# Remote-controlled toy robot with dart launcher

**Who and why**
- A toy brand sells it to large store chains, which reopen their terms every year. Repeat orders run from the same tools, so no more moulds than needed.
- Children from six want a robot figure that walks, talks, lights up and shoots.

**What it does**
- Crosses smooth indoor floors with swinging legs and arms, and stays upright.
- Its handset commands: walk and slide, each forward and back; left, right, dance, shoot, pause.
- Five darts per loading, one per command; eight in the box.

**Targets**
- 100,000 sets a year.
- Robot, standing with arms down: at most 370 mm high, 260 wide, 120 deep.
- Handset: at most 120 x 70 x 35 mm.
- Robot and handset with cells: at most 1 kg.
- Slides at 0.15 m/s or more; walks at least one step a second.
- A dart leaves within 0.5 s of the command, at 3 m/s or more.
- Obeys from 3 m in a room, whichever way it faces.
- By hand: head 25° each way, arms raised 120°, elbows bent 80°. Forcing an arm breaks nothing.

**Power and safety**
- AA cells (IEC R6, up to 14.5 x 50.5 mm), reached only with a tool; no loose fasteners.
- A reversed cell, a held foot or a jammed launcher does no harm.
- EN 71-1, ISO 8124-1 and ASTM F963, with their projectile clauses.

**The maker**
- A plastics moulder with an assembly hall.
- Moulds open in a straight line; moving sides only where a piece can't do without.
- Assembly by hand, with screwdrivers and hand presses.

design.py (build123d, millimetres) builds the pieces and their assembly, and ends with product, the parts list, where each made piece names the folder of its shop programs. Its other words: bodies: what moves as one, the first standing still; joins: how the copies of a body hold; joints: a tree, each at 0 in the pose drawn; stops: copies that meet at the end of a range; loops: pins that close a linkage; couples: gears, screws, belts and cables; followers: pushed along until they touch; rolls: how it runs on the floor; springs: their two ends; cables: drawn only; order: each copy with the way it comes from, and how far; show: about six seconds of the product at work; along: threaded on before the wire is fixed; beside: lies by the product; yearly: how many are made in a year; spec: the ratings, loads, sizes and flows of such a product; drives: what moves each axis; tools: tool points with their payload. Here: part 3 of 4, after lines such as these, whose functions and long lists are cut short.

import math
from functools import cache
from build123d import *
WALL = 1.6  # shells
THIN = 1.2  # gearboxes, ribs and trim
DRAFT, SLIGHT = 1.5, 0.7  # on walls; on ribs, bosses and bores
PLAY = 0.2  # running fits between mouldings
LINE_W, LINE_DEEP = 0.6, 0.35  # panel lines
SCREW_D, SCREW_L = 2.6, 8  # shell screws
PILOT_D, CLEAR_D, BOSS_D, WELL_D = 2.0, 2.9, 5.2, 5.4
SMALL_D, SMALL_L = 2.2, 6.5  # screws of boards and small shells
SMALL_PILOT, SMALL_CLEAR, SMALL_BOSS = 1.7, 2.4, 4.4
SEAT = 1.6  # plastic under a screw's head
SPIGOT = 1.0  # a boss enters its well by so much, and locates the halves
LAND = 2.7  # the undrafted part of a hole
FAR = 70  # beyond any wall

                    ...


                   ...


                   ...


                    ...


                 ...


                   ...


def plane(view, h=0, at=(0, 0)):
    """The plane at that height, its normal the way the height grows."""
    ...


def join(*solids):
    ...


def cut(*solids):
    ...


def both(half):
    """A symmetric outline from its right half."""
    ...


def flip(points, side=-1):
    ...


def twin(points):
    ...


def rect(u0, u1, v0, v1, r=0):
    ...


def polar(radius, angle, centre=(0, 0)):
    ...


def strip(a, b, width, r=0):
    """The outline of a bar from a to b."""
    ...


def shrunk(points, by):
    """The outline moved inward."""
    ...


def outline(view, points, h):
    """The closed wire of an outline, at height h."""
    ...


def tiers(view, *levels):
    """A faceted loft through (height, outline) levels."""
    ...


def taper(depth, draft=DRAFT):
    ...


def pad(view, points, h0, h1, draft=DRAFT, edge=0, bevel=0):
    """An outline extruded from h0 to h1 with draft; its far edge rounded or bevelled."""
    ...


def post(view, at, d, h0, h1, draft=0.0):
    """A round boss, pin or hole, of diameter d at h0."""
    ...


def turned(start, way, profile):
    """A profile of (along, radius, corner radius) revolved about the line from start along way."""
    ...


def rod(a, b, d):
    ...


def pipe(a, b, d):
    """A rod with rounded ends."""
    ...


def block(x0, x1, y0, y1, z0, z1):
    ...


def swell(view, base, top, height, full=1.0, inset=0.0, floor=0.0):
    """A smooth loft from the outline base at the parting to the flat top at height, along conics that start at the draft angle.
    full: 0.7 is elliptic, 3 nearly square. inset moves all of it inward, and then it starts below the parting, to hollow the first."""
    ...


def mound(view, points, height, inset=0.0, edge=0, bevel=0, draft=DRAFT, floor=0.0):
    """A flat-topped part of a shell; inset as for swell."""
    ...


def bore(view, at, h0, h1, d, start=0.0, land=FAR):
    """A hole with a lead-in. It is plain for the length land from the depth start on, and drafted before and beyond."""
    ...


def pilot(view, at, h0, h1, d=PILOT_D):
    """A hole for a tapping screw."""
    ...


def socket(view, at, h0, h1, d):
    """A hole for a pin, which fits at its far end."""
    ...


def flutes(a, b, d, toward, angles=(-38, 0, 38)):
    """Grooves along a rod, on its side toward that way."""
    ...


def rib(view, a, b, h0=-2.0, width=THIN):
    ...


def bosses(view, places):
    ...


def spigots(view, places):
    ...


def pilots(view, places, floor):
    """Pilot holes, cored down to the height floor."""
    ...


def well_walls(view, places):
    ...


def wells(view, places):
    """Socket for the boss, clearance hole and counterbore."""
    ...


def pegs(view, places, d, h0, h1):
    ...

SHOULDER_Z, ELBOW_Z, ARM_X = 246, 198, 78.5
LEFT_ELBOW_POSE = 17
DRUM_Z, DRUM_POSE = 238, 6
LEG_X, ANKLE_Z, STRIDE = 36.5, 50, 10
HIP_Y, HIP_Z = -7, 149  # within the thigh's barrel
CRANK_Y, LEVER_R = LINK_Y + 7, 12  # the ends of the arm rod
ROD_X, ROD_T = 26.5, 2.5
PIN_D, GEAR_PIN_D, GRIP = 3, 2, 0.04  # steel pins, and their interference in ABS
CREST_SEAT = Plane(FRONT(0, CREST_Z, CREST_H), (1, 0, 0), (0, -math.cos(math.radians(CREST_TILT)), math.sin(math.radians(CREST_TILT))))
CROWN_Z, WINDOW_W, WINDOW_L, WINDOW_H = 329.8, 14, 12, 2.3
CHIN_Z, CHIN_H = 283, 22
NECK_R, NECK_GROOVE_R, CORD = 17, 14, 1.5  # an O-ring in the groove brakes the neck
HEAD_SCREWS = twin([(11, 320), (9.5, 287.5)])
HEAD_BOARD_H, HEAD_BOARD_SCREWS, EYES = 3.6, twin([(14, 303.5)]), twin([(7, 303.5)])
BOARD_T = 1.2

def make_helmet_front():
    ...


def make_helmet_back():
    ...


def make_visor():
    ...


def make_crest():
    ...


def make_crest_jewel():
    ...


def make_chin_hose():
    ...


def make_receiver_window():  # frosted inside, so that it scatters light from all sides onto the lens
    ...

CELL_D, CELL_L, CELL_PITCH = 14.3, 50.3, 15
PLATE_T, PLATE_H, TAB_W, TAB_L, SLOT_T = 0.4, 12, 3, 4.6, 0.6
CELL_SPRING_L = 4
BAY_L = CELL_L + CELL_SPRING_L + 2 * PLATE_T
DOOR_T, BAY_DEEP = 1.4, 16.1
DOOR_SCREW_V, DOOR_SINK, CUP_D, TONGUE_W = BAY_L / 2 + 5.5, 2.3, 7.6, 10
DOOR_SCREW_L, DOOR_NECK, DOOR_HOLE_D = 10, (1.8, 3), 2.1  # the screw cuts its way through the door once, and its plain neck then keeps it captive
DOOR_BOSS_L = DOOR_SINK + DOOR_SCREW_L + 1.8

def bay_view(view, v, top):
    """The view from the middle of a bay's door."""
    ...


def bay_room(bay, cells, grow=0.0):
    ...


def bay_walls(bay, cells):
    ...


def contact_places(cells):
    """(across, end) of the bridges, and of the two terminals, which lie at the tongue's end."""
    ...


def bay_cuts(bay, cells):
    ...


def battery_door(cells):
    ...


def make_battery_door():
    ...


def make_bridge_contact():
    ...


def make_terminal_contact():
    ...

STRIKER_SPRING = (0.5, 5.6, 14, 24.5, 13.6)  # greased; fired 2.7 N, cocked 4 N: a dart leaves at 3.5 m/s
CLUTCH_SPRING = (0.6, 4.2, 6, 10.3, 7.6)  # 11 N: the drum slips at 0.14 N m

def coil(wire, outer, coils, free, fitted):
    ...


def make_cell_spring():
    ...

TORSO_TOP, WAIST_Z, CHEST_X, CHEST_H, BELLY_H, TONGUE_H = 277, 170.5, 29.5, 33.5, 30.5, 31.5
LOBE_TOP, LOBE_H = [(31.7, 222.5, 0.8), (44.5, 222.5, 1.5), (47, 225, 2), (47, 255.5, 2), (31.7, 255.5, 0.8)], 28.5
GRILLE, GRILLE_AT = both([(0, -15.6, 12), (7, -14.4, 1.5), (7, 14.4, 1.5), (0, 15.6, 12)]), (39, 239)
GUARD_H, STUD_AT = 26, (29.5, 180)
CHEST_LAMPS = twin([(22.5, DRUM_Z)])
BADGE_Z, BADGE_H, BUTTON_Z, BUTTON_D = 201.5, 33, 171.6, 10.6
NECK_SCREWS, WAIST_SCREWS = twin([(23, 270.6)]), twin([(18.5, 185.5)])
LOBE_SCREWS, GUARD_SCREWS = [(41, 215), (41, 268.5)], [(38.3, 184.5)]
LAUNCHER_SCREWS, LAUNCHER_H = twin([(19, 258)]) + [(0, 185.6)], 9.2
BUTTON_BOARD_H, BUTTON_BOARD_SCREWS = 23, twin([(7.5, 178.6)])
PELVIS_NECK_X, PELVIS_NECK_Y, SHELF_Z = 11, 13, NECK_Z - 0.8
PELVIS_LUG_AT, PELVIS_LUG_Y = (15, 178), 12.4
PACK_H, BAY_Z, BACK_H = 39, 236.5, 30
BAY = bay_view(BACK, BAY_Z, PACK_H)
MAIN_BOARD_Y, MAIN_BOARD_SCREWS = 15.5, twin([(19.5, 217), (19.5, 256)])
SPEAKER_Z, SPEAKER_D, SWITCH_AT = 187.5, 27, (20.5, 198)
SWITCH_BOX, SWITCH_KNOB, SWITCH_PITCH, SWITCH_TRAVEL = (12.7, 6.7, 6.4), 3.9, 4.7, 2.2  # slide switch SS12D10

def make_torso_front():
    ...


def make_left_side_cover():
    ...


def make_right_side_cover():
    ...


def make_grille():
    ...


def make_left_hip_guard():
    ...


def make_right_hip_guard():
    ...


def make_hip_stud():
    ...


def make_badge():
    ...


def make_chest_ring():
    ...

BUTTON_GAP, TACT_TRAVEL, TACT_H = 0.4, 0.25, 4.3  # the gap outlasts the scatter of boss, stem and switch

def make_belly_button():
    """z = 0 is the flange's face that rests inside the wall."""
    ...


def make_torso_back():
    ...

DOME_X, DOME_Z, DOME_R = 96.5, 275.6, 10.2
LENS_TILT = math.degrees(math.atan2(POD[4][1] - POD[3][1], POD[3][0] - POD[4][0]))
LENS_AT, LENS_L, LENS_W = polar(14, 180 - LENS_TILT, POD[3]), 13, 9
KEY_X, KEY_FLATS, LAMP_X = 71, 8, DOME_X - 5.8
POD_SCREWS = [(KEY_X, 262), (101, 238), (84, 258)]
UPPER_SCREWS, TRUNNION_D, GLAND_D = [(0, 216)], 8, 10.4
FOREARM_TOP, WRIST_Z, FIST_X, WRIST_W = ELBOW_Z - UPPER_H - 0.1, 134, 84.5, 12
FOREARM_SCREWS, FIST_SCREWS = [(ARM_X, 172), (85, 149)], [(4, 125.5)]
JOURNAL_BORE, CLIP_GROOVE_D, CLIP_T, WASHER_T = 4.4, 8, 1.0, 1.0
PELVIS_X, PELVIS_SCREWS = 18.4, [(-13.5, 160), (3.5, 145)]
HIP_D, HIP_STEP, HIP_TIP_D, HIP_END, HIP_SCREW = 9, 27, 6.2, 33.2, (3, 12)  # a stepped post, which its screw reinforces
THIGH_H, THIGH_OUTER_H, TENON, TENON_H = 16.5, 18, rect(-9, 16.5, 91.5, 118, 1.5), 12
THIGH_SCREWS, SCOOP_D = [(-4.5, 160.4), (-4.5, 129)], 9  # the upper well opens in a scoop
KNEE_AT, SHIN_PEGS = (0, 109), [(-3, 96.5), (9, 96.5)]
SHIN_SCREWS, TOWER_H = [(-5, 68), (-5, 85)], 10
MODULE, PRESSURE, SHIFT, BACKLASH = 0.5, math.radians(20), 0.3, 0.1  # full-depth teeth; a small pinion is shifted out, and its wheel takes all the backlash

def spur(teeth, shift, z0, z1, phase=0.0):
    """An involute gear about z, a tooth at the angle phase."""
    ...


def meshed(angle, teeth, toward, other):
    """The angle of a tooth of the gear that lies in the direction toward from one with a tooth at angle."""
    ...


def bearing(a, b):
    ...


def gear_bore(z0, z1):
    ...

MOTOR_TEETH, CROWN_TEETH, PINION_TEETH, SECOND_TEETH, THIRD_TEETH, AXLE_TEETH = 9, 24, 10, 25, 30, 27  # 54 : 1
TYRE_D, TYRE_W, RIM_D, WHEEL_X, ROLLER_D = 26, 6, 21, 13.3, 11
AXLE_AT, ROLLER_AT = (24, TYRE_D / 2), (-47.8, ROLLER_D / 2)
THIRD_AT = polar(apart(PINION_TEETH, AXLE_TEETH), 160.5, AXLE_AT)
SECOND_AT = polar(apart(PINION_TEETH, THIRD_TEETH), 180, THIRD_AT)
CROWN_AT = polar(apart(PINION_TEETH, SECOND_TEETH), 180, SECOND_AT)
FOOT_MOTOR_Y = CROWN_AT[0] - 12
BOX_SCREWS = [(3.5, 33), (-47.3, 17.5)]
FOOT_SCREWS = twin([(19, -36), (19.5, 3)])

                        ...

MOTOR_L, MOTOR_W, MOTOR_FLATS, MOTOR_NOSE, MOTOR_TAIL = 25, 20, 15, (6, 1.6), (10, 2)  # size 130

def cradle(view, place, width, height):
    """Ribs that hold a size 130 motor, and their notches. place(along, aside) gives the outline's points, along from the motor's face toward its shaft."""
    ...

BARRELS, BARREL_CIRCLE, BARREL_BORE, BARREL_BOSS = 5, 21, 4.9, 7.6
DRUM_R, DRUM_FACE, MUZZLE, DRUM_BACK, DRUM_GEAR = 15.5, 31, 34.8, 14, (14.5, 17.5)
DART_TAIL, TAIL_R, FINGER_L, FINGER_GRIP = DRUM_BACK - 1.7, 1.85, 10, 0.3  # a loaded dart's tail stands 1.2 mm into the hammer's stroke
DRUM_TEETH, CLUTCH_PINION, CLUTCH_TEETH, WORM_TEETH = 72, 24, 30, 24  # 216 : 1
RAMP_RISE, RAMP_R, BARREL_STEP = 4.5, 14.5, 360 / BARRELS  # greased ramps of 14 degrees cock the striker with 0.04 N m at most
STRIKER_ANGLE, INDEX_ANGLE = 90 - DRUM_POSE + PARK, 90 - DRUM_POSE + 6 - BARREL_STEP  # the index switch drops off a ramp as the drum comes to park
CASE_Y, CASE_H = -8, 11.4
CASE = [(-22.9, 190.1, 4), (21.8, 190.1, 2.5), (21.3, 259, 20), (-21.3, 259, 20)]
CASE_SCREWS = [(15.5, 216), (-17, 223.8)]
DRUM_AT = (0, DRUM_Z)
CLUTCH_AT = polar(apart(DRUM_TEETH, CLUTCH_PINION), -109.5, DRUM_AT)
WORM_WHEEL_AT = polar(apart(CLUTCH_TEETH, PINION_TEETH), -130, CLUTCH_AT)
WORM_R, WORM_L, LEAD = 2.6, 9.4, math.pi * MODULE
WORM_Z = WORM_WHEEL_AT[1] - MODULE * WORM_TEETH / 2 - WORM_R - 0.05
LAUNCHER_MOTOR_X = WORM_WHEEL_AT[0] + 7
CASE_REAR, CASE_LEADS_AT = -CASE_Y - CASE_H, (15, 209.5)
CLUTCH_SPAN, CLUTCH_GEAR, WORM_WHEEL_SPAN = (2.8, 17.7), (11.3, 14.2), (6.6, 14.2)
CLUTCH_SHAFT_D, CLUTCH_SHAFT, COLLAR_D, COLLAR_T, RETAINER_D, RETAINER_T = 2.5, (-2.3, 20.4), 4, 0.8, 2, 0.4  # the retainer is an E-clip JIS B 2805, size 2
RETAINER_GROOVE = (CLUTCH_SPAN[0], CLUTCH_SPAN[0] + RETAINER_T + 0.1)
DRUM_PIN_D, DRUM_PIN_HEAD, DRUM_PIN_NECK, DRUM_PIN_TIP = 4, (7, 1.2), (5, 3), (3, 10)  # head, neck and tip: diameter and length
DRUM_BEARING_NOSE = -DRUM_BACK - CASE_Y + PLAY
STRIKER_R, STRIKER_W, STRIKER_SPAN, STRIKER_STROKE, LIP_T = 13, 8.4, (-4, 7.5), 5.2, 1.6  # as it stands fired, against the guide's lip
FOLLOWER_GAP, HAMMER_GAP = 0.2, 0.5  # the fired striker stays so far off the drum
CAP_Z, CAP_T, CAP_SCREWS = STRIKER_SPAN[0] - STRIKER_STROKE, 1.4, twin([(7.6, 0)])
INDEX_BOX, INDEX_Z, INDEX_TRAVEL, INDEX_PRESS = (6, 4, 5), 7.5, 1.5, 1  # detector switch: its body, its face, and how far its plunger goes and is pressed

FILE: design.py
STRIKER_AT, INDEX_AT = (Location(plane(FRONT, 0, polar(r, angle, DRUM_AT))) * Rot(0, 0, angle - 90) for r, angle in ((STRIKER_R, STRIKER_ANGLE), (RAMP_R, INDEX_ANGLE)))


def CASE_FRONT(u, v, h): return Vector(u, CASE_Y - h, v)
def CASE_BACK(u, v, h): return Vector(u, CASE_Y + h, v)


def barrel_places():
    return [polar(BARREL_CIRCLE / 2, 90 + 360 * k / BARRELS) for k in range(BARRELS)]


def ramp():
    """A helix that rises from the drum's back behind one barrel, and drops where the next stands before the hammer."""
    def section(share):
        place = lambda r, z: Vector(*polar(r, 90 + share * BARREL_STEP), z)
        crest = DRUM_BACK - share * RAMP_RISE
        return Wire.make_polygon([place(RAMP_R - 2, DRUM_BACK + 1), place(RAMP_R + 2, DRUM_BACK + 1), place(RAMP_R + 2, crest), place(RAMP_R - 2, crest)])

    ring = turned((0, 0, DRUM_BACK), (0, 0, -1), [(-0.2, RAMP_R - 1), (-0.2, DRUM_R - 0.05), (6, DRUM_R - 0.15), (6, RAMP_R - 0.9)])
    sector = pad(UP, [(0, 0), polar(30, 90 + 1), polar(30, 90 + BARREL_STEP)], DRUM_BACK + 0.5, DRUM_BACK - 7, SLIGHT)
    return ring & sector & Solid.make_loft([section(k / 8) for k in range(10)])


def barrel(grow=0.0):
    """The top barrel's bore. It leaves a wedge on the finger, which presses a dart's tail with 0.7 N."""
    middle, rear = BARREL_CIRCLE / 2, BARREL_BORE / 2 - taper(MUZZLE - DRUM_BACK, SLIGHT)
    crest = middle + rear - 2 * TAIL_R + FINGER_GRIP - grow
    wedge = pad(LEFT, [(middle - 3, DRUM_BACK - 1), (crest, DRUM_BACK - 1), (crest - 0.03, DRUM_BACK + 0.6), (middle - 3, DRUM_BACK + 6)], grow - 1.1, 1.1 - grow, 0)
    return post(UP, (0, middle), BARREL_BORE + 2 * grow, MUZZLE + 0.1, DRUM_BACK - 0.1, SLIGHT).cut(wedge)


def finger_slits():
    return [pad(UP, rect(side * 0.9, side * 2.2, BARREL_CIRCLE / 2 - 4.2, BARREL_CIRCLE / 2), DRUM_BACK - 0.1, DRUM_BACK + FINGER_L, SLIGHT) for side in (1, -1)]


@cache
def make_drum():
    profile = [(DRUM_BACK, 13.4), (DRUM_BACK, DRUM_R), (DRUM_GEAR[1], DRUM_R), (34.4, DRUM_R - 0.22, 0.5), (34.4, 14.2), (DRUM_FACE, 13.9), (DRUM_FACE, 0), (DRUM_FACE - WALL, 0), (DRUM_FACE - WALL, 13.2)]
    with BuildPart() as part:
        join(turned((0, 0, 0), (0, 0, 1), profile), spur(DRUM_TEETH, 0, *DRUM_GEAR).cut(post(UP, (0, 0), 2 * DRUM_R - 1, 10, 20)))
        join(*[post(UP, at, BARREL_BOSS, DRUM_FACE, MUZZLE, DRAFT) for at in barrel_places()], post(UP, (0, 0), 6, DRUM_FACE, 32.2, 10))
        join(*[post(UP, at, 7.3, DRUM_FACE - 1, DRUM_BACK, SLIGHT) for at in barrel_places()], post(UP, (0, 0), 6.2, DRUM_FACE - 1, DRUM_BACK, SLIGHT))
        join(*[ramp().rotate(Axis.Z, 360 * k / BARRELS) for k in range(BARRELS)])
        cut(*[solid.rotate(Axis.Z, 360 * k / BARRELS) for solid in (barrel(), *finger_slits()) for k in range(BARRELS)])
        cut(bore(UP, (0, 0), DRUM_BACK, DRUM_BACK + DRUM_PIN_TIP[1] + 1, DRUM_PIN_TIP[0] - GRIP))
    return part.part


def drum_pin_profile():
    (head_d, head), (neck_d, neck), (tip_d, tip), r = DRUM_PIN_HEAD, DRUM_PIN_NECK, DRUM_PIN_TIP, DRUM_PIN_D / 2
    return [(CASE_REAR - head, 0), (CASE_REAR - head, head_d / 2), (CASE_REAR, head_d / 2), (CASE_REAR, neck_d / 2), (CASE_REAR + neck, neck_d / 2), (CASE_REAR + neck + 1, r),
            (DRUM_BACK, r), (DRUM_BACK, tip_d / 2), (DRUM_BACK + tip - 0.3, tip_d / 2), (DRUM_BACK + tip, tip_d / 2 - 0.3), (DRUM_BACK + tip, 0)]


def drum_bearing():
    """A stepped bore with a land at each end, for the pin's neck and its shank."""
    rear, front, length = (DRUM_PIN_NECK[0] + 0.1) / 2, (DRUM_PIN_D + 0.1) / 2, CASE_H - DRUM_BEARING_NOSE
    profile = [(-1, 0), (-1, rear), (LAND, rear), (4, rear - 0.02), (5, front + 0.13), (length - LAND, front), (length + 0.1, front), (length + 0.1, 0)]
    return turned(CASE_BACK(*DRUM_AT, CASE_H), (0, -1, 0), profile)


@cache
def make_drum_pin():  # its knurled tip turns with the drum, and its head takes the striker's thrust
    with BuildPart() as part:
        join(turned((0, 0, 0), (0, 0, 1), drum_pin_profile()))
    return part.part


def dogs(grow=0.0):
    """Two crossed ridges, over which the clutch gear slips when the drum jams."""
    ridge = pad(LEFT, [(-0.9 - grow, 14.25), (0, 13.55 - grow), (0.9 + grow, 14.25)], -5 - grow, 5 + grow, 0)
    return [ridge, ridge.rotate(Axis.Z, 90)]


@cache
def make_clutch_pinion():
    seat = CLUTCH_SPAN[1] - COLLAR_T
    with BuildPart() as part:
        join(spur(CLUTCH_PINION, 0, CLUTCH_GEAR[1], CLUTCH_SPAN[1]), *dogs())
        cut(post(UP, (0, 0), COLLAR_D + PLAY, seat, CLUTCH_SPAN[1]), bore(UP, (0, 0), seat, CLUTCH_GEAR[0], CLUTCH_SHAFT_D - 0.08))
    return part.part


@cache
def make_clutch_gear():
    with BuildPart() as part:
        join(spur(CLUTCH_TEETH, -SHIFT, *CLUTCH_GEAR))
        cut(bore(UP, (0, 0), CLUTCH_GEAR[0], CLUTCH_SPAN[1], CLUTCH_SHAFT_D + 0.1), *dogs(0.02))
    return part.part


def clutch_shaft_profile():
    (rear, front), r, collar = CLUTCH_SHAFT, CLUTCH_SHAFT_D / 2, CLUTCH_SPAN[1]
    return [(rear, 0), (rear, r - 0.3), (rear + 0.3, r), (collar - COLLAR_T, r), (collar - COLLAR_T, COLLAR_D / 2), (collar, COLLAR_D / 2), (collar, r), (front - 0.3, r), (front, r - 0.3), (front, 0)]


@cache
def make_clutch_shaft():  # knurled under the pinion; its collar and the retainer take the spring
    with BuildPart() as part:
        join(turned((0, 0, 0), (0, 0, 1), clutch_shaft_profile()))
        cut(post(UP, (0, 0), COLLAR_D, *RETAINER_GROOVE).cut(post(UP, (0, 0), RETAINER_D, *CLUTCH_SHAFT)))
    return part.part


@cache
def make_clutch_spring():
    return coil(*CLUTCH_SPRING)


@cache
def make_worm_wheel():
    with BuildPart() as part:
        join(spur(WORM_TEETH, 0, WORM_WHEEL_SPAN[0], 9.4), spur(PINION_TEETH, SHIFT, 9.4, WORM_WHEEL_SPAN[1]))
        cut(*gear_bore(*WORM_WHEEL_SPAN))
    return part.part


def worm_bore():
    return post(UP, (0, 0), GEAR_PIN_D - 0.06, -20, 7.8)


@cache
def make_worm():  # one start, right-handed
    half = lambda r: LEAD / 4 + 0.07 + (r - WORM_R) * math.tan(PRESSURE)
    root, tip = WORM_R - 1.2 * MODULE, WORM_R + 0.9 * MODULE
    section = Face(Wire.make_polygon([(r, 0, side * half(r)) for r, side in ((root, -1), (tip + 0.2, -1), (tip + 0.2, 1), (root, 1))]))
    groove = Solid.sweep(section, Wire([Edge.make_helix(LEAD, LEAD, WORM_R)]), is_frenet=True)
    with BuildPart() as part:
        join(post(UP, (0, 0), 2 * tip, 0, WORM_L).rotate(Axis.Z, 90))
        for k in range(-1, 7):
            cut(groove.translate((0, 0, k * LEAD)))
        cut(worm_bore())
    return part.part


def striker_outline(grow=0.0):
    return shrunk(rect(-STRIKER_W / 2, STRIKER_W / 2, -STRIKER_W / 2, STRIKER_W / 2, 1.5), -grow)


@cache
def make_striker():
    """y points away from the drum's axis. The follower's sole lies flat on the ramp, and its heel is in line with the hammer."""
    (back, front), middle = STRIKER_SPAN, RAMP_R - STRIKER_R
    slope = RAMP_RISE / ((RAMP_R - 1) * math.radians(BARREL_STEP))
    follower = pad(UP, rect(-2.6, 0.08, middle - 1.1, middle + 1.1), front, DRUM_BACK, SLIGHT)
    with BuildPart() as part:
        join(pad(UP, striker_outline(), back, front, SLIGHT))
        join(post(UP, (0, BARREL_CIRCLE / 2 - STRIKER_R), 2.9, front, DRUM_BACK - HAMMER_GAP, 1))  # hammer
        join(follower.split(Plane((0, 0, DRUM_BACK - FOLLOWER_GAP), z_dir=(-slope, 0, 1)), Keep.BOTTOM))
        cut(post(UP, (0, 0), STRIKER_SPRING[1] + 0.6, back - 0.1, front - CAP_T, SLIGHT))
    return part.part


@cache
def make_striker_spring():
    return coil(*STRIKER_SPRING)


@cache
def make_striker_cap():
    with BuildPart() as part:
        with BuildSketch():
            RectangleRounded(STRIKER_W + 2.4, STRIKER_W + 2.4, 2.5)
            SlotCenterToCenter(2 * CAP_SCREWS[0][0], SMALL_BOSS + 0.6)
        extrude(amount=-CAP_T)
        join(post(UP, (0, 0), STRIKER_SPRING[1] - 2 * STRIKER_SPRING[0] - 0.4, 0, 2, 10))  # it centres the spring
        cut(*[post(UP, p, SMALL_CLEAR, -2, 1) for p in CAP_SCREWS])
    return part.part


def striker_room(grow=0.0):
    """The guide's bore, drawn to the rear with the striker's own draft."""
    return STRIKER_AT * pad(UP, striker_outline(0.1 + taper(STRIKER_STROKE + 1, SLIGHT) + grow), CAP_Z - 1, STRIKER_SPAN[1] + grow, SLIGHT)


def striker_guide():
    """A tube through the case's rear wall, with a boss on each side for the cap."""
    widest = striker_outline(THIN + 0.2)
    parts = [pad(UP, widest, CASE_REAR + THIN / 2, end, SLIGHT) for end in (STRIKER_SPAN[1] + LIP_T, CAP_Z)] + [post(UP, p, SMALL_BOSS + 0.2, CASE_REAR + THIN / 2, CAP_Z, SLIGHT) for p in CAP_SCREWS]
    return [STRIKER_AT * solid for solid in parts]


def index_outline(grow):
    return shrunk(rect(-INDEX_BOX[0] / 2, INDEX_BOX[0] / 2, -INDEX_BOX[1] / 2, INDEX_BOX[1] / 2), -grow)


@cache
def case_form(view, inset=0.0):
    return mound(view, CASE, CASE_H, inset, bevel=0.6, draft=SLIGHT)


def case_half(view):
    end, deep = (1, CLUTCH_SHAFT[1] + CASE_Y + PLAY) if view is CASE_FRONT else (0, -CLUTCH_SHAFT[0] - CASE_Y + PLAY)
    hubs = [(at, abs(span[end] + CASE_Y) + PLAY) for at, span in ((CLUTCH_AT, CLUTCH_SPAN), (WORM_WHEEL_AT, WORM_WHEEL_SPAN))]
    along = lambda s, t: (LAUNCHER_MOTOR_X - s, WORM_Z + t)
    ribs = [rib(view, along(THIN / 2 + 0.2, -12), along(THIN / 2 + 0.2, 4.6)), rib(view, along(-MOTOR_L - THIN / 2 - 0.2, -12), along(-MOTOR_L - THIN / 2 - 0.2, 6.8))]
    with BuildPart() as part:
        join(case_form(view), *[pad(view, strip(polar(3.4, bearing(DRUM_AT, p), p), polar(-8, bearing(DRUM_AT, p), p), 6.8, 3), 0, THIN, 0) for p in LAUNCHER_SCREWS])
        inside = [*ribs, *[post(view, at, 5.2, h, FAR, -SLIGHT) for at, h in hubs]]
        if view is CASE_FRONT:
            join(*[post(view, at, 5.2, CASE_H - 1, deep + THIN, DRAFT) for at, _ in hubs])
            inside += bosses(view, CASE_SCREWS)
        else:
            inside += [*well_walls(view, CASE_SCREWS), post(view, DRUM_AT, DRUM_PIN_D + 2.9, -2, FAR, -SLIGHT)]
        cut(case_form(view, THIN).cut(*inside))
        cut(*cradle(view, along, MOTOR_FLATS, MOTOR_W / 2)[1][1:], *[post(view, p, CLEAR_D, -1, 2) for p in LAUNCHER_SCREWS])
        cut(*[socket(view, at, h, deep, d) for (at, h), d in zip(hubs, (CLUTCH_SHAFT_D + 0.1, GEAR_PIN_D + 0.03))])
        if view is CASE_FRONT:
            join(*spigots(view, CASE_SCREWS), *[pad(view, rect(side * 20.7, side * (ROD_X - 0.25), 227, 239, 0.4), 0, WALL, 0) for side in (1, -1)])  # the fins guide the arm rods
            cut(post(view, DRUM_AT, 2 * DRUM_R + 0.7, 8, CASE_H + 1), *pilots(view, CASE_SCREWS, 8.5))
        else:
            join(post(view, DRUM_AT, DRUM_PIN_D + 2.8, 0.5, DRUM_BEARING_NOSE, SLIGHT), *striker_guide(), INDEX_AT * pad(UP, index_outline(THIN + 0.2), CASE_REAR + THIN / 2, INDEX_Z - 0.5, SLIGHT))
            join(*[pad(view, rect(side * 19.2, side * 20.6, 194, 212, 0.4), CASE_H - 0.5, CASE_H + 8, SLIGHT) for side in (1, -1)])  # the fences keep the slack leads off the arm rods
            cut(*wells(view, CASE_SCREWS), drum_bearing())
            cut(striker_room(), STRIKER_AT * pad(UP, rect(-3, 1.9, -4.12, 3, 0.4), STRIKER_SPAN[1] - 1, DRUM_BACK, 0), *[STRIKER_AT * pilot(UP, p, CAP_Z, CAP_Z + 5.8, SMALL_PILOT) for p in CAP_SCREWS])
            cut(INDEX_AT * pad(UP, index_outline(0.05), INDEX_Z - INDEX_BOX[2], INDEX_Z, -SLIGHT), INDEX_AT * pad(UP, index_outline(-0.6), CASE_REAR - 1, INDEX_Z, -SLIGHT))
            cut(pad(view, [(CASE_LEADS_AT[0] + u, CASE_LEADS_AT[1] + v, r) for u, v, r in rect(-2.7, 2.7, -1.7, 1.7, 0.8)], CASE_H - 2, CASE_H + 1, 0))  # the motor's plug passes
    return part.part


@cache
def make_launcher_front():
    return case_half(CASE_FRONT)


@cache
def make_launcher_back():
    return case_half(CASE_BACK)


DART_STEM, DART_HEAD, DART_D = MUZZLE - DART_TAIL, 10.5, 8.2
DART_L, DART_RIM = 62, 3.3  # too long for the small-parts cylinder; the radius of the rim that rests on the muzzle
DART_SHAFT = DART_L - DART_STEM - DART_HEAD  # from the muzzle to the head
DART_TIP = [(0, 1.4), (2.6, 1.4), (2.8, 2), (5.5, 1.4, 0.5), (5.6, 0)]  # the head is moulded over this barb


@cache
def make_dart_stem():
    """z = 0 is the rim's back, which rests on the muzzle."""
    shaft = [(0, DART_RIM, 0.3), (1.2, DART_RIM, 0.3), (1.2, 1.6), (DART_SHAFT, 1.6), *[(DART_SHAFT + along, *rest) for along, *rest in DART_TIP]]
    profile = [(-DART_STEM, 0), (-DART_STEM, TAIL_R, 0.5), (-11.5, TAIL_R), (-11.2, 2.1), (-3.4, 2.1), (-3, 2.25), (0, 2.25), *shaft]
    with BuildPart() as part:
        join(turned((0, 0, 0), (0, 0, 1), profile))
    return part.part


@cache
def make_dart_head():
    r = DART_D / 2
    with BuildPart() as part:
        join(turned((0, 0, 0), (0, 0, 1), [(0, r, 0.6), (7.5, r - 0.15, 5), (DART_HEAD, 1.2, 1.5), (DART_HEAD, 0), *DART_TIP[::-1]]))
        with BuildSketch():
            with PolarLocations(r - 0.6, 4, 45):
                RectangleRounded(2.8, 1, 0.3)
        extrude(amount=3)
    return part.part


# ---------------------------------------------------------------- handset: on its back, the nose toward +y
HAND_SEAM, HAND_TOP_H, FACE_Z, RIM_TOP = 13, 12.6, 24.3, 26.6
HANDSET = both([(14.5, -45.5, 4), (22, -35, 12), (27, -12, 70), (28, 16, 50), (24.5, 39.5, 9), (9, 46, 30)])
HANDSET_FLAT = both([(10.5, -38.5, 3), (16.3, -32, 8), (20, -12, 50), (21.3, 14, 40), (19.5, 37.5, 6), (7, 42, 20)])
FACE = both([(9.3, -36.3, 1.5), (14.5, -30.5, 5), (18, -13, 40), (19.6, 7.5, 1), (16, 11, 1), (16, 21, 1), (19.2, 24.5, 1), (16.5, 37.2, 3), (0, 41, 45)])
FIRE_KEY = rect(-10, 10, 16, 36, 10)
KEY_SHAPES = [rect(2, 16, 1.6, 9, 1.3), rect(2, 15.6, -8.4, -1, 1.3), [(2, -21, 1.2), (13, -21, 1.2), (14.2, -14, 1.2), (2, -14, 1.2)], [(2, -32.2, 1.2), (9.4, -30.2, 1.2), (12, -23.6, 1.2), (2, -23.6, 1.2)]]
KEYS = [FIRE_KEY] + KEY_SHAPES + [flip(shape) for shape in KEY_SHAPES]
KEY_MIDDLES = [tuple(sum(corner[n] for corner in key) / len(key) for n in (0, 1)) for key in KEYS]
MAT, MAT_T, KEY_TOP = both([(11.5, -34, 2), (17.8, -12, 6), (17.8, 11, 1.5), (12, 17, 3), (12, 29, 3), (6, 38, 6)]), 1.2, 27.4

PILL_D, PILL_T, KEY_TRAVEL = 4, 0.5, 0.5
AIR_W, AIR_DEEP = 1.5, 0.4  # channels in the mat's underside
HAND_BOARD, HAND_BOARD_Z, HAND_BOARD_SCREWS = both([(12, -33, 1), (17, -18, 1), (17, 37, 2), (12, 39.5, 1)]), 19.8, twin([(14, 34.3)])
HAND_SCREWS = twin([(21.6, 14), (20.8, -13)])
AERIAL_X, EMITTER_Y = -17, 40


def HAND_TOP(u, v, h): return Vector(u, v, HAND_SEAM + h)
def HAND_BOTTOM(u, v, h): return Vector(u, v, HAND_SEAM - h)


HAND_BAY = bay_view(HAND_BOTTOM, -6.5, HAND_SEAM)


@cache
def handset_form(view, inset=0.0):
    body = swell(view, HANDSET, HANDSET_FLAT, HAND_TOP_H, 1.2, inset) if view is HAND_TOP else mound(view, HANDSET, HAND_SEAM, inset, bevel=2.4, draft=3)
    aerial = turned((AERIAL_X, 0, HAND_SEAM), (0, 1, 0), [(37, 0), (38, 6 - inset), (46.2 - inset, 5.6 - inset, 1), (46.8 - inset, 1.2), (46.8 - inset, 0)])
    return body.fuse(aerial & pad(view, rect(-40, 0, 20, 80), -0.3 * inset, 20, 0))


def emitter_seat(grow=0.0):
    return rod((0, EMITTER_Y - 2, HAND_SEAM), (0, 80, HAND_SEAM), 5.04 + 2 * grow)


def emitter_rib(view):  # the lamp's flange rests on it
    return rib(view, (-5, EMITTER_Y + 1.7), (5, EMITTER_Y + 1.7))


def handset_trim(view):
    """Aerial, strap eye and ribbed grips."""
    aerial = turned((AERIAL_X, 0, HAND_SEAM), (0, 1, 0), [(46, 0), (46, 4.5), (48.5, 4.4), (50, 3.7), (60, 3.1, 1.5), (60.4, 0)]) & pad(view, rect(-40, 0, 20, 80), 0, 20, 0)
    aerial = aerial.cut(*flutes(Vector(AERIAL_X, 50.5, HAND_SEAM), Vector(AERIAL_X, 57.5, HAND_SEAM), 6.8, view(0, 0, 1) - view(0, 0, 0)))
    eye = pad(view, [(8.5, 44, 0.3), (8.5, 50, 1.5), (20, 49.5, 2), (23.6, 43, 2), (23.6, 37, 0.3)], 0, 4.5, bevel=0.5).cut(pad(view, [(10.8, 47.8, 0.5), (19, 47.3, 0.8), (20.8, 43.3, 0.3), (10.8, 46.3, 0.3)], -1, 6, -1))
    edge = [(22.6, -35.5), (24.6, -28), (26.3, -21), (27.6, -14), (28.6, -7), (29.2, 0), (29.5, 7), (29.6, 19.5), (28.6, 24), (27.4, 32)]
    grips = [pad(view, flip([(a[0] - 3, a[1] + 0.5, 0.3), (a[0], a[1] + 0.5, 0.9), (b[0], b[1] - 0.5, 0.9), (b[0] - 3, b[1] - 0.5, 0.3)], side), 0, 7.5, 4, bevel=0.5)
             for k, (a, b) in enumerate(zip(edge, edge[1:])) if k != 7 for side in (1, -1)]
    return [aerial, eye, *grips]


def face_pocket(grow=0.0):
    return pad(UP, shrunk(FACE, -0.1 - grow), FACE_Z - grow, 30, 0)


@cache
def make_handset_top():
    with BuildPart() as part:
        join(handset_form(HAND_TOP), *handset_trim(HAND_TOP))
        join(tiers(UP, (FACE_Z - 1.3, shrunk(FACE, -4.2)), (RIM_TOP, shrunk(FACE, -1.7))), *[pipe((side * 22.6, 9, FACE_Z), (side * 22.6, 17, FACE_Z), 3) for side in (1, -1)])
        teeth = [pad(HAND_TOP, rect(u - 0.9, u + 0.9, -42.5, -39), 7, 15, 1) for u in (-7.5, -2.5, 2.5, 7.5)] + [pad(HAND_TOP, rect(-8.5, 8.5, -43.3, -42.1), 7, 15, 1)]
        cut(pad(HAND_TOP, both([(11, -47), (9.5, -40.3)]), 7.5, 14, -1).cut(handset_form(HAND_TOP, 0.6), *teeth))  # a toothed recess in the tail
        presser = pad(UP, shrunk(MAT, 0.3), HAND_BOARD_Z + BOARD_T + MAT_T, 30, 0)
        cut(handset_form(HAND_TOP, WALL).cut(face_pocket(THIN), presser, emitter_rib(HAND_TOP), *bosses(HAND_TOP, HAND_SCREWS)))
        join(*spigots(HAND_TOP, HAND_SCREWS))
        cut(face_pocket(), emitter_seat(), *pilots(HAND_TOP, HAND_SCREWS, 8), *[pad(UP, shrunk(key, -0.35), 21, 25, 0) for key in KEYS])
    return part.part


@cache
def make_handset_bottom():
    floor, board = BAY_DEEP + THIN, HAND_SEAM - HAND_BOARD_Z
    with BuildPart() as part:
        join(handset_form(HAND_BOTTOM), *handset_trim(HAND_BOTTOM))
        ties = [rib(HAND_BOTTOM, (u - 5.8, v), (u + 5.8, v), width=5) for u, v in HAND_SCREWS]
        cut(handset_form(HAND_BOTTOM, WALL).cut(*well_walls(HAND_BOTTOM, HAND_SCREWS), *ties, emitter_rib(HAND_BOTTOM), *bay_walls(HAND_BAY, 2), *pegs(HAND_BOTTOM, HAND_BOARD_SCREWS, SMALL_BOSS + 0.2, -2, FAR)))
        join(bay_room(HAND_BAY, 2, THIN) & pad(HAND_BOTTOM, rect(-30, 30, -50, 50), -9, 0, 0))
        join(post(HAND_BAY, (0, DOOR_SCREW_V), BOSS_D, 0.5 - HAND_SEAM, -DOOR_BOSS_L, SLIGHT))
        join(*[post(HAND_BOTTOM, p, SMALL_BOSS + 0.1, 0.5, board, SLIGHT) for p in HAND_BOARD_SCREWS], *[pad(UP, rect(-11, 11, v - 0.6, v + 0.6), floor, HAND_BOARD_Z) for v in (-27, -11, 12)])
        cut(*wells(HAND_BOTTOM, HAND_SCREWS), *bay_cuts(HAND_BAY, 2), emitter_seat(), *[pilot(HAND_BOTTOM, p, board, 6, SMALL_PILOT) for p in HAND_BOARD_SCREWS])
    return part.part


@cache
def make_handset_door():
    return battery_door(2)


@cache
def make_faceplate():
    with BuildPart() as part:
        join(pad(UP, FACE, 0, 1.2, 0))
        cut(*[pad(UP, shrunk(key, -0.25), -1, 2, 0) for key in KEYS])
        half = [((2, -11.2), (17, -11.2)), ((11, 26), (15.5, 26)), ((14.4, 24), (10, 13.5)), ((9.6, 13), (4, 13)), ((14.4, 28), (9, 37.4)), ((8.6, 37.7), (1.2, 38.2)), ((16.2, -11.8), (15.4, -18.5))]
        grooves = [flip(ends, side) for side in (1, -1) for ends in half]
        cut(pad(UP, rect(-1.2, 1.2, -12.4, -10), 0.95, 2, 0))
        cut(*[pad(UP, strip(a, b, LINE_W), 0.95, 2, 0) for a, b in grooves], *[post(UP, at, 1, 0.95, 2) for at in twin([(17.5, 1), (17.35, -1.5), (17.2, -4)])])
    return part.part


def air_channels():
    """One across each row of keys, from edge to edge of the mat: the air under a pressed key leaves by it."""
    return [pad(UP, strip((-FAR, v), (FAR, v), AIR_W), -1, AIR_DEEP, 0) for u, v in KEY_MIDDLES if u >= 0]


@cache
def make_key_mat():
    # Each key hangs on a web of 0.3 mm and travels 0.5 mm, until its carbon pill closes the comb below
    base = HAND_BOARD_Z + BOARD_T
    with BuildPart() as part:
        join(pad(UP, MAT, 0, MAT_T, 0), *[pad(UP, key, MAT_T, KEY_TOP - base, edge=0.7) for key in KEYS])
        cut(*[pad(UP, shrunk(key, -0.8), -1, MAT_T - 0.3, 0) for key in KEYS], *air_channels())
        join(*[post(UP, middle, PILL_D + 1.4, MAT_T - 0.2, KEY_TRAVEL + 0.1, 5) for middle in KEY_MIDDLES])
        cut(*[post(UP, middle, PILL_D, 0, KEY_TRAVEL + PILL_T) for middle in KEY_MIDDLES])
    return part.part


@cache
def make_pill():
    with BuildPart() as part:
        Cylinder(PILL_D / 2, PILL_T, align=(Align.CENTER, Align.CENTER, Align.MIN))
    return part.part


# ---------------------------------------------------------------- boards
MAIN_BOARD, MAIN_BOARD_HOLES = rect(-24, 24, -24, 24, 1.5), [(u, v - BAY_Z) for u, v in MAIN_BOARD_SCREWS]
BUTTON_BOARD, BUTTON_BOARD_HOLES = both([(4.6, -4.2, 1), (4.6, 3.2, 1), (10.8, 3.4, 1), (10.8, 10.2, 1)]), [(u, v - BUTTON_Z) for u, v in BUTTON_BOARD_SCREWS]
HEAD_BOARD_Z, TAIL_W, TIE_Z = EYES[0][1], 5.4, 285
HEAD_BOARD, HEAD_BOARD_HOLES = both([(TAIL_W / 2, -21.5, 1), (TAIL_W / 2, -6.5, 1), (17.2, -6.5, 1), (17.2, 6, 1), (4.6, 7, 1), (4.6, 25.2, 1)]), [(u, v - HEAD_BOARD_Z) for u, v in HEAD_BOARD_SCREWS]
RECEIVER_V, LEAD_PITCH, LEAD_D = 23.4, 2.54, 0.9  # the receiver's lens stands above the crown, inside the window
EYE_LEADS = [(u + side * LEAD_PITCH / 2, 0) for u, _ in EYES for side in (-1, 1)]
RECEIVER_LEADS = [(k * LEAD_PITCH, RECEIVER_V) for k in (-1, 0, 1)]
SOCKETS = {  # on the main board: middle, turn, pins and their pitch
    "power": ((3.3, -17.2), 0, 2, 2), "left foot": ((20.3, -10), 90, 2, 1.5), "right foot": ((-20.3, -10), -90, 2, 1.5), "launcher": ((11.5, -20.3), 0, 2, 1.5), "speaker": ((-4.5, -20.3), 0, 2, 1.5),
    "button": ((-11.5, -20.3), 0, 2, 1.5), "head": ((10.5, 20.3), 180, 4, 1.5),
    "left chest": ((20.3, -0.5), 90, 2, 1.5), "right chest": ((-20.3, -0.5), -90, 2, 1.5), "left shoulder": ((20.3, 6), 90, 2, 1.5), "right shoulder": ((-20.3, 6), -90, 2, 1.5),
    "index": ((-20.3, 12.5), -90, 2, 1.5),
}
BUTTON_PADS, HEAD_PADS = [(-1.3, 8.2), (1.3, 8.2)], [(2.4 * (1.5 - k), -4.6) for k in range(4)]
HAND_SUPPLY_PADS, EMITTER_PADS = [(14.8, 25.5), (-14.8, 25.5)], [(14.8, 29.5), (-14.8, 29.5)]


def socket_pins(name):
    middle, turn, pins, pitch = SOCKETS[name]
    return [polar((k - (pins - 1) / 2) * pitch, turn, middle) for k in range(pins)]


def board(points, holes, leads=()):
    with BuildPart() as part:
        extrude(Face(outline(UP, points, 0)), BOARD_T, dir=(0, 0, 1))
        cut(*[post(UP, at, SMALL_CLEAR, -1, 2) for at in holes], *[post(UP, at, LEAD_D, -1, 2) for at in leads])
    return part.part


@cache
def make_main_board():
    return board(MAIN_BOARD, MAIN_BOARD_HOLES)


@cache
def make_button_board():
    return board(BUTTON_BOARD, BUTTON_BOARD_HOLES)


@cache
def make_head_board():
    return board(HEAD_BOARD, HEAD_BOARD_HOLES, EYE_LEADS + RECEIVER_LEADS)


@cache
def make_handset_board():
    return board(HAND_BOARD, HAND_BOARD_SCREWS)


# ---------------------------------------------------------------- bought parts
def tapping_screw(d, length, head_d, flange=0.0):
    head, point = 0.83 * d, 0.8 * d
    rim = [(0, flange / 2), (0.6, flange / 2), (0.6, head_d / 2)] if flange else [(0, head_d / 2)]
    with BuildPart() as part:
        join(turned((0, 0, 0), (0, 0, 1), [(-length, 0), (-length, 0.1 * d), (point - length, d / 2), (0, d / 2), *rim, (0.55 * head, head_d / 2), (head, 0.34 * head_d), (head, 0)]))
        cut(block(-0.5 * d, 0.5 * d, -0.3, 0.3, 0.5 * head, 3), block(-0.3, 0.3, -0.5 * d, 0.5 * d, 0.5 * head, 3))
    return part.part


@cache
def make_screw():
    return tapping_screw(SCREW_D, SCREW_L, 4.9)


@cache
def make_small_screw():
    return tapping_screw(SMALL_D, SMALL_L, 4.2)


@cache
def make_washer_screw():
    return tapping_screw(*HIP_SCREW, 5.4, 8)


@cache
def make_door_screw():
    with BuildPart() as part:
        add(tapping_screw(SCREW_D, DOOR_SCREW_L, 4.9))
        cut(post(DOWN, (0, 0), SCREW_D + 1, 0, DOOR_NECK[1]).cut(post(DOWN, (0, 0), DOOR_NECK[0], -1, DOOR_SCREW_L)))
    return part.part


@cache
def pin(d, length):
    with BuildPart() as part:
        Cylinder(d / 2, length, align=(Align.CENTER, Align.CENTER, Align.MIN))
        chamfer(part.edges().filter_by(GeomType.CIRCLE), d / 10)
    return part.part


@cache
def make_motor_can():
    with BuildPart() as part:
        with BuildSketch():
            Circle(MOTOR_W / 2)
            Rectangle(MOTOR_W, MOTOR_FLATS, mode=Mode.INTERSECT)
        extrude(amount=-MOTOR_L)
        join(post(UP, (0, 0), MOTOR_NOSE[0], 0, MOTOR_NOSE[1]), post(UP, (0, 0), MOTOR_TAIL[0], -MOTOR_L, -MOTOR_L - MOTOR_TAIL[1]))
        cut(post(UP, (0, 0), GEAR_PIN_D + 0.06, 2, -MOTOR_L - 1), post(UP, (0, 0), 12.4, -2, -20))
    return part.part


@cache
def make_motor_rotor():
    with BuildPart() as part:
        join(post(UP, (0, 0), GEAR_PIN_D, 9.5, -MOTOR_L - 0.9), post(UP, (0, 0), 12, -2.1, -19.9))
    return part.part


@cache
def make_cell():
    r = CELL_D / 2
    with BuildPart() as part:
        join(turned((0, 0, 0), (0, 0, 1), [(0, 0), (0, r - 0.4), (0.5, r), (CELL_L - 1.7, r), (CELL_L - 1.2, r - 0.4), (CELL_L - 1.2, 2.55), (CELL_L, 2.55), (CELL_L, 0)]))
    return part.part


def lamp(d, height):
    with BuildPart() as part:
        join(turned((0, 0, 0), (0, 0, 1), [(0, 0), (0, d / 2 + 0.4), (1, d / 2 + 0.4), (1, d / 2), (height, d / 2, d / 2 - 0.1), (height, 0)]))
        join(*[block(side * LEAD_PITCH / 2 - 0.23, side * LEAD_PITCH / 2 + 0.23, -0.25, 0.25, -4, 0) for side in (1, -1)])
    return part.part


@cache
def make_lamp():
    return lamp(3, 5.16)


@cache
def make_emitter():
    return lamp(5, 8.6)


@cache
def make_receiver():
    """Its leads are straight, and the lens looks along y."""
    with BuildPart() as part:
        join(block(-3.2, 3.2, -1.5, 2.2, 0, 6.5), post(BACK, (0, 3.5), 4, 2.2, 4, 20), *[post(UP, (u, 0), 0.6, 0, -2.5) for u, _ in RECEIVER_LEADS])
    return part.part


@cache
def make_speaker():
    r = SPEAKER_D / 2
    with BuildPart() as part:
        join(turned((0, 0, 0), (0, 0, 1), [(0, r - 1.5), (0, r), (2.4, r), (3.4, 7.5), (6, 7.5), (6, 0), (1, 0)]))
    return part.part


@cache
def make_switch_body():
    reach = 3.4 + SWITCH_TRAVEL / 2
    with BuildPart() as part:
        Box(*SWITCH_BOX, align=(Align.CENTER, Align.CENTER, Align.MAX))
        join(*[post(UP, (k * SWITCH_PITCH, 0), 1, -SWITCH_BOX[2], -SWITCH_BOX[2] - 4) for k in (-1, 0, 1)])
        cut(block(-reach, reach, -2.5, 2.5, -3, -0.4), block(-3.3, 3.3, -2, 2, -1, 1))
    return part.part


@cache
def make_switch_slider():
    half = SWITCH_KNOB / 2
    with BuildPart() as part:
        join(block(-3.4, 3.4, -2.45, 2.45, -2.95, -0.45), block(-half, half, -half, half, -1, 5))
    return part.part


@cache
def make_tact_body():
    with BuildPart() as part:
        Box(6, 6, 3.4, align=(Align.CENTER, Align.CENTER, Align.MIN))
        cut(post(UP, (0, 0), 3.6, 1.6, 4), post(UP, (0, 0), 4.6, 1.6, 2.8))
    return part.part


@cache
def make_tact_plunger():
    with BuildPart() as part:
        join(post(UP, (0, 0), 3.5, 2.8, TACT_H), post(UP, (0, 0), 4.5, 1.6 + TACT_TRAVEL, 2.8))
    return part.part


@cache
def make_index_body():
    with BuildPart() as part:
        Box(*INDEX_BOX, align=(Align.CENTER, Align.CENTER, Align.MAX))
        join(*[post(UP, (side * LEAD_PITCH / 2, 0), 0.8, -INDEX_BOX[2], -INDEX_BOX[2] - 2.5) for side in (1, -1)])
        cut(post(UP, (0, 0), 1.9, -1, 1), post(UP, (0, 0), 2.9, -0.8, -2.8 - INDEX_TRAVEL))
    return part.part


@cache
def make_index_plunger():
    reach = DRUM_BACK - RAMP_RISE + INDEX_PRESS - INDEX_Z
    with BuildPart() as part:
        join(turned((0, 0, 0), (0, 0, 1), [(-2.8, 0), (-2.8, 1.4), (-0.8, 1.4), (-0.8, 0.9), (reach, 0.9, 0.8), (reach, 0)]))
    return part.part


@cache
def o_ring(bore_d):
    with BuildPart() as part:
        Torus((bore_d + CORD) / 2, CORD / 2)
    return part.part


@cache
def make_cable_tie():
    """Round the head board's tail and the four leads behind it."""
    loop = rect(-TAIL_W / 2, TAIL_W / 2, -BOARD_T, 1.2, 0.1)
    with BuildPart() as part:
        join(pad(UP, shrunk(loop, -1), -1.25, 1.25, 0), block(-2.2, 2.2, -BOARD_T - 4, -BOARD_T - 0.5, -2.2, 2.2))
        cut(pad(UP, [corner[:2] for corner in loop], -3, 3, 0))
    return part.part


@cache
def washer(bore_d, outer, thick):
    with BuildPart() as part:
        join(post(UP, (0, 0), outer, 0, thick))
        cut(post(UP, (0, 0), bore_d, -1, 2))
    return part.part


def e_clip(groove, outer, thick):
    with BuildPart() as part:
        join(post(UP, (0, 0), outer, 0, thick))
        cut(post(UP, (0, 0), groove, -1, 2), block(-0.41 * groove, 0.41 * groove, 0, outer, -1, 2))
    return part.part


@cache
def make_clip():
    return e_clip(CLIP_GROOVE_D, 16, CLIP_T)


@cache
def make_retainer():
    return e_clip(RETAINER_D, 5, RETAINER_T)


# ---------------------------------------------------------------- places
SIDES = (1, -1)  # left, right
LEGS = [Pos(side * LEG_X, 0, 0) for side in SIDES]
ARMS = [Pos(side * ARM_X, 0, 0) for side in SIDES]
ELBOWS = [Pos(0, 0, ELBOW_Z) * Rot(-LEFT_ELBOW_POSE, 0, 0) * Pos(0, 0, -ELBOW_Z), Pos(0, 0, 0)]
FISTS = [elbow * Pos(side * FIST_X, 0, 0) for elbow, side in zip(ELBOWS, SIDES)]
SHOULDERS = [Location(Plane((0, 0, SHOULDER_Z), (0, 0, -side), (side, 0, 0))) for side in SIDES]
HANDSET_AT = Pos(125.5, -35, 0) * Rot(0, 0, 173)
DART_TILT = math.degrees(math.atan2(DART_D / 2 - DART_RIM, DART_SHAFT))  # a dart lies on its rim and its head
DARTS = [Pos(side * (LEG_X + 4 + 10.5 * (k - 1.5)), 62, DART_RIM - DART_STEM * math.sin(math.radians(DART_TILT))) * Rot(DART_TILT - 90, 0, 0) * Pos(0, 0, DART_STEM) for side in SIDES for k in range(4)]


def at(view, place, h, turn=0.0):
    """On a view's plane, z the way its height grows."""
    return Location(plane(view, h, place[:2])) * Rot(0, 0, turn)


def under(view, place, h):
    """The same, z against the height."""
    return at(view, place, h) * Rot(180, 0, 0)


def in_wells(view, places, frame=Location()):
    return [frame * at(view, p, SPIGOT + SEAT) for p in places]


def mirror_place(place):
    origin, way = place.position, place.z_axis.direction
    return Location(Plane((-origin.X, origin.Y, origin.Z), z_dir=(-way.X, way.Y, way.Z)))


def both_sides(places, frames=(Location(), Location())):
    return [frames[0] * p for p in places] + [frames[1] * mirror_place(p) for p in places]


def facing(a, b):
    """x from a to b in the side view, z across the robot."""
    return Location(Plane(a, Vector(b) - Vector(a), (1, 0, 0)))


def in_bay(bay, cells, frame=Location()):
    """Places of cells, springs, bridges and terminals."""
    up, along = bay(0, 0, 1) - bay(0, 0, 0), bay(0, 1, 0) - bay(0, 0, 0)
    put = lambda u, v, h, way: frame * Location(Plane(bay(u, v, h), up.cross(along * way), along * way))
    axis, inner = -BAY_DEEP + CELL_D / 2, BAY_L / 2 - PLATE_T
    rows = [((k - (cells - 1) / 2) * CELL_PITCH, 1 - 2 * (k % 2)) for k in range(cells)]
    plates = [[put(u, end * BAY_L / 2, -BAY_DEEP, -end) for u, end in group] for group in contact_places(cells)]
    return [put(u, way * (CELL_SPRING_L - inner), axis, way) for u, way in rows], [put(u, -way * inner, axis, way) for u, way in rows], *plates


BAYS = [a + b for a, b in zip(in_bay(BAY, 4), in_bay(HAND_BAY, 2, HANDSET_AT))]
SCREWS = {
    "head": in_wells(BACK, HEAD_SCREWS),
    "torso": in_wells(BACK, NECK_SCREWS + WAIST_SCREWS),
    "side cover": both_sides(in_wells(BACK, LOBE_SCREWS)),
    "hip guard": both_sides(in_wells(BACK, GUARD_SCREWS)),
    "pelvis lug": [under(BACK, p, PELVIS_LUG_Y - WALL - 0.4) for p in twin([PELVIS_LUG_AT])],
    "case": in_wells(CASE_BACK, CASE_SCREWS),
    "launcher": [at(CASE_BACK, p, THIN) for p in LAUNCHER_SCREWS],
    "pelvis": in_wells(RIGHT, PELVIS_SCREWS),
    "pod": both_sides(in_wells(BACK, POD_SCREWS)),
    "upper arm": [p for arm in ARMS for p in in_wells(BACK, UPPER_SCREWS, arm)],
    "forearm": both_sides(in_wells(BACK, FOREARM_SCREWS), ELBOWS),
    "fist": both_sides(in_wells(RIGHT, FIST_SCREWS), FISTS),
    "thigh": both_sides(in_wells(LEFT, THIGH_SCREWS), LEGS),
    "shin": [p for leg in LEGS for p in in_wells(RIGHT, SHIN_SCREWS, leg)],
    "knee": [leg * at(view, KNEE_AT, TENON_H + SEAT) for leg in LEGS for view in (LEFT, RIGHT)],
    "gearbox": [p for leg in LEGS for p in in_wells(RIGHT, BOX_SCREWS, leg)],
    "sole": [p for leg in LEGS for p in in_wells(SOLE_VIEW, FOOT_SCREWS, leg)],
    "handset": in_wells(HAND_BOTTOM, HAND_SCREWS, HANDSET_AT),
}
DOOR_SCREWS = [frame * at(bay, (0, DOOR_SCREW_V), -DOOR_SINK) for frame, bay in ((Location(), BAY), (HANDSET_AT, HAND_BAY))]
SMALL_SCREWS = {
    "main board": [under(BACK, p, MAIN_BOARD_Y - BOARD_T) for p in MAIN_BOARD_SCREWS],
    "button board": [under(FRONT, p, BUTTON_BOARD_H - BOARD_T) for p in BUTTON_BOARD_SCREWS],
    "head board": [under(FRONT, p, HEAD_BOARD_H - BOARD_T) for p in HEAD_BOARD_SCREWS],
    "handset board": [HANDSET_AT * at(UP, p, HAND_BOARD_Z + BOARD_T) for p in HAND_BOARD_SCREWS],
    "striker cap": [STRIKER_AT * at(DOWN, p, CAP_T - CAP_Z) for p in CAP_SCREWS],
}
LAMPS = [at(FRONT, p, HEAD_BOARD_H) for p in EYES] + [at(FRONT, p, CHEST_H - 5.4) for p in CHEST_LAMPS] + both_sides([at(LEFT, (0, DOME_Z), LAMP_X + 0.1)])

# Each gear is turned so that its teeth stand in its neighbour's gaps.
AXLE_TURN = 0
THIRD_TURN = meshed(AXLE_TURN, AXLE_TEETH, bearing(AXLE_AT, THIRD_AT), PINION_TEETH)
SECOND_TURN = meshed(THIRD_TURN, THIRD_TEETH, bearing(THIRD_AT, SECOND_AT), PINION_TEETH)
CROWN_TURN = meshed(SECOND_TURN, SECOND_TEETH, bearing(SECOND_AT, CROWN_AT), PINION_TEETH)
PINION_TURN = 180 / MOTOR_TEETH - (CROWN_TURN - 180) * CROWN_TEETH / MOTOR_TEETH
CLUTCH_TURN = meshed(-DRUM_POSE, DRUM_TEETH, bearing(DRUM_AT, CLUTCH_AT), CLUTCH_PINION)
WORM_WHEEL_TURN = meshed(CLUTCH_TURN, CLUTCH_TEETH, bearing(CLUTCH_AT, WORM_WHEEL_AT), PINION_TEETH)
WORM_X = LAUNCHER_MOTOR_X - 2.1
WORM_TURN = (WORM_WHEEL_AT[0] - WORM_X) * 360 / LEAD + (WORM_WHEEL_TURN + 90) * WORM_TEETH
FOOT_MOTORS = [leg * Location(Plane((0, FOOT_MOTOR_Y, CROWN_AT[1]), (0, 0, 1), (0, 1, 0))) for leg in LEGS]
MOTORS = FOOT_MOTORS + [Location(Plane((LAUNCHER_MOTOR_X, CASE_Y, WORM_Z), (0, 1, 0), (-1, 0, 0)))]
WHEELS = [leg * at(view, AXLE_AT, WHEEL_X) for leg in LEGS for view in (LEFT, RIGHT)]
RODS = [facing((side * (ROD_X + ROD_T / 2), CRANK_Y, HIP_Z), (side * (ROD_X + ROD_T / 2), -LEVER_R, SHOULDER_Z)) for side in SIDES]
LENSES = [Location(Plane((side * LENS_AT[0], 0, LENS_AT[1]), (side * math.cos(math.radians(LENS_TILT)), 0, -math.sin(math.radians(LENS_TILT))),
                         (side * math.sin(math.radians(LENS_TILT)), 0, math.cos(math.radians(LENS_TILT))))) for side in SIDES]
SWITCH = at(BACK, SWITCH_AT, BACK_H - WALL)
BUTTON_BOARD_AT = at(FRONT, (0, BUTTON_Z), BUTTON_BOARD_H)

if __name__ == "__main__":
    assembly = Compound(children=[
        Pos(0, 0, 0) * make_torso_front(),  # Torso front-1
        Pos(0, 0, 0) * make_torso_back(),  # Torso back-1
        Pos(0, 0, 0) * make_left_side_cover(),  # Left side cover-1
        Pos(0, 0, 0) * make_right_side_cover(),  # Right side cover-1
        Pos(0, 0, 0) * make_left_hip_guard(),  # Left hip guard-1
        Pos(0, 0, 0) * make_right_hip_guard(),  # Right hip guard-1
        *[at(FRONT, p, LOBE_H - 0.3) * make_grille() for p in twin([GRILLE_AT])],  # Grille
        *[at(FRONT, p, GUARD_H + 1, side * 40) * make_hip_stud() for p, side in zip(twin([STUD_AT]), SIDES)],  # Hip stud
        at(FRONT, DRUM_AT, CHEST_H) * make_chest_ring(),  # Chest ring-1
        at(FRONT, (0, BADGE_Z), BADGE_H) * make_badge(),  # Badge-1
        at(FRONT, (0, BUTTON_Z), TONGUE_H - WALL) * make_belly_button(),  # Belly button-1
        BUTTON_BOARD_AT * Pos(0, 0, -BOARD_T) * make_button_board(),  # Button board-1
        BUTTON_BOARD_AT * make_tact_body(),  # Tact switch-1
        BUTTON_BOARD_AT * make_tact_plunger(),  # Tact plunger-1
        at(FRONT, (0, BAY_Z), -MAIN_BOARD_Y) * make_main_board(),  # Main board-1
        under(BACK, (0, SPEAKER_Z), BACK_H - WALL) * make_speaker(),  # Speaker-1
        SWITCH * make_switch_body(),  # Power switch-1
        SWITCH * Pos(-SWITCH_TRAVEL / 2, 0, 0) * make_switch_slider(),  # Switch slider-1
        at(BAY, (0, 0), 0, 180) * make_battery_door(),  # Battery door-1
        *[p * make_cell() for p in BAYS[0]],  # Cell
        *[p * make_cell_spring() for p in BAYS[1]],  # Cell spring
        *[p * make_bridge_contact() for p in BAYS[2]],  # Bridge contact
        *[p * make_terminal_contact() for p in BAYS[3]],  # Terminal contact
        Pos(0, 0, 0) * make_helmet_front(),  # Helmet front-1
        Pos(0, 0, 0) * make_helmet_back(),  # Helmet back-1
        Pos(0, 0, 0) * make_visor(),  # Visor-1
        Location(CREST_SEAT) * make_crest(),  # Crest-1
        Location(CREST_SEAT) * make_crest_jewel(),  # Crest jewel-1
        at(FRONT, (0, CHIN_Z), CHIN_H) * make_chin_hose(),  # Chin hose-1
        Pos(0, 0, CROWN_Z) * make_receiver_window(),  # Receiver window-1
        at(FRONT, (0, HEAD_BOARD_Z), HEAD_BOARD_H - BOARD_T) * make_head_board(),  # Head board-1
        at(FRONT, (0, HEAD_BOARD_Z + RECEIVER_V), HEAD_BOARD_H - BOARD_T) * Rot(0, 180, 0) * make_receiver(),  # Receiver-1
        Pos(FRONT(0, TIE_Z, HEAD_BOARD_H - BOARD_T)) * make_cable_tie(),  # Cable tie-1
        Pos(0, 0, SHELF_Z) * o_ring(2 * NECK_GROOVE_R),  # Neck ring-1
        *[p * make_lamp() for p in LAMPS],  # Lamp
        Pos(0, 0, 0) * make_launcher_front(),  # Launcher front-1
        Pos(0, 0, 0) * make_launcher_back(),  # Launcher back-1
        at(FRONT, DRUM_AT, 0, -DRUM_POSE) * make_drum(),  # Drum-1
        at(FRONT, DRUM_AT, 0) * make_drum_pin(),  # Drum pin-1
        at(FRONT, CLUTCH_AT, 0) * make_clutch_shaft(),  # Clutch shaft-1
        at(FRONT, CLUTCH_AT, 0, CLUTCH_TURN) * make_clutch_pinion(),  # Clutch pinion-1
        at(FRONT, CLUTCH_AT, 0, CLUTCH_TURN) * make_clutch_gear(),  # Clutch gear-1
        at(FRONT, CLUTCH_AT, CLUTCH_GEAR[0] - CLUTCH_SPRING[4]) * make_clutch_spring(),  # Clutch spring-1
        at(FRONT, CLUTCH_AT, CLUTCH_SPAN[0] + RETAINER_T) * washer(2.7, 6, 0.5),  # Clutch washer-1
        at(FRONT, CLUTCH_AT, CLUTCH_SPAN[0]) * make_retainer(),  # Retainer-1
        at(FRONT, WORM_WHEEL_AT, 0, WORM_WHEEL_TURN) * make_worm_wheel(),  # Worm wheel-1
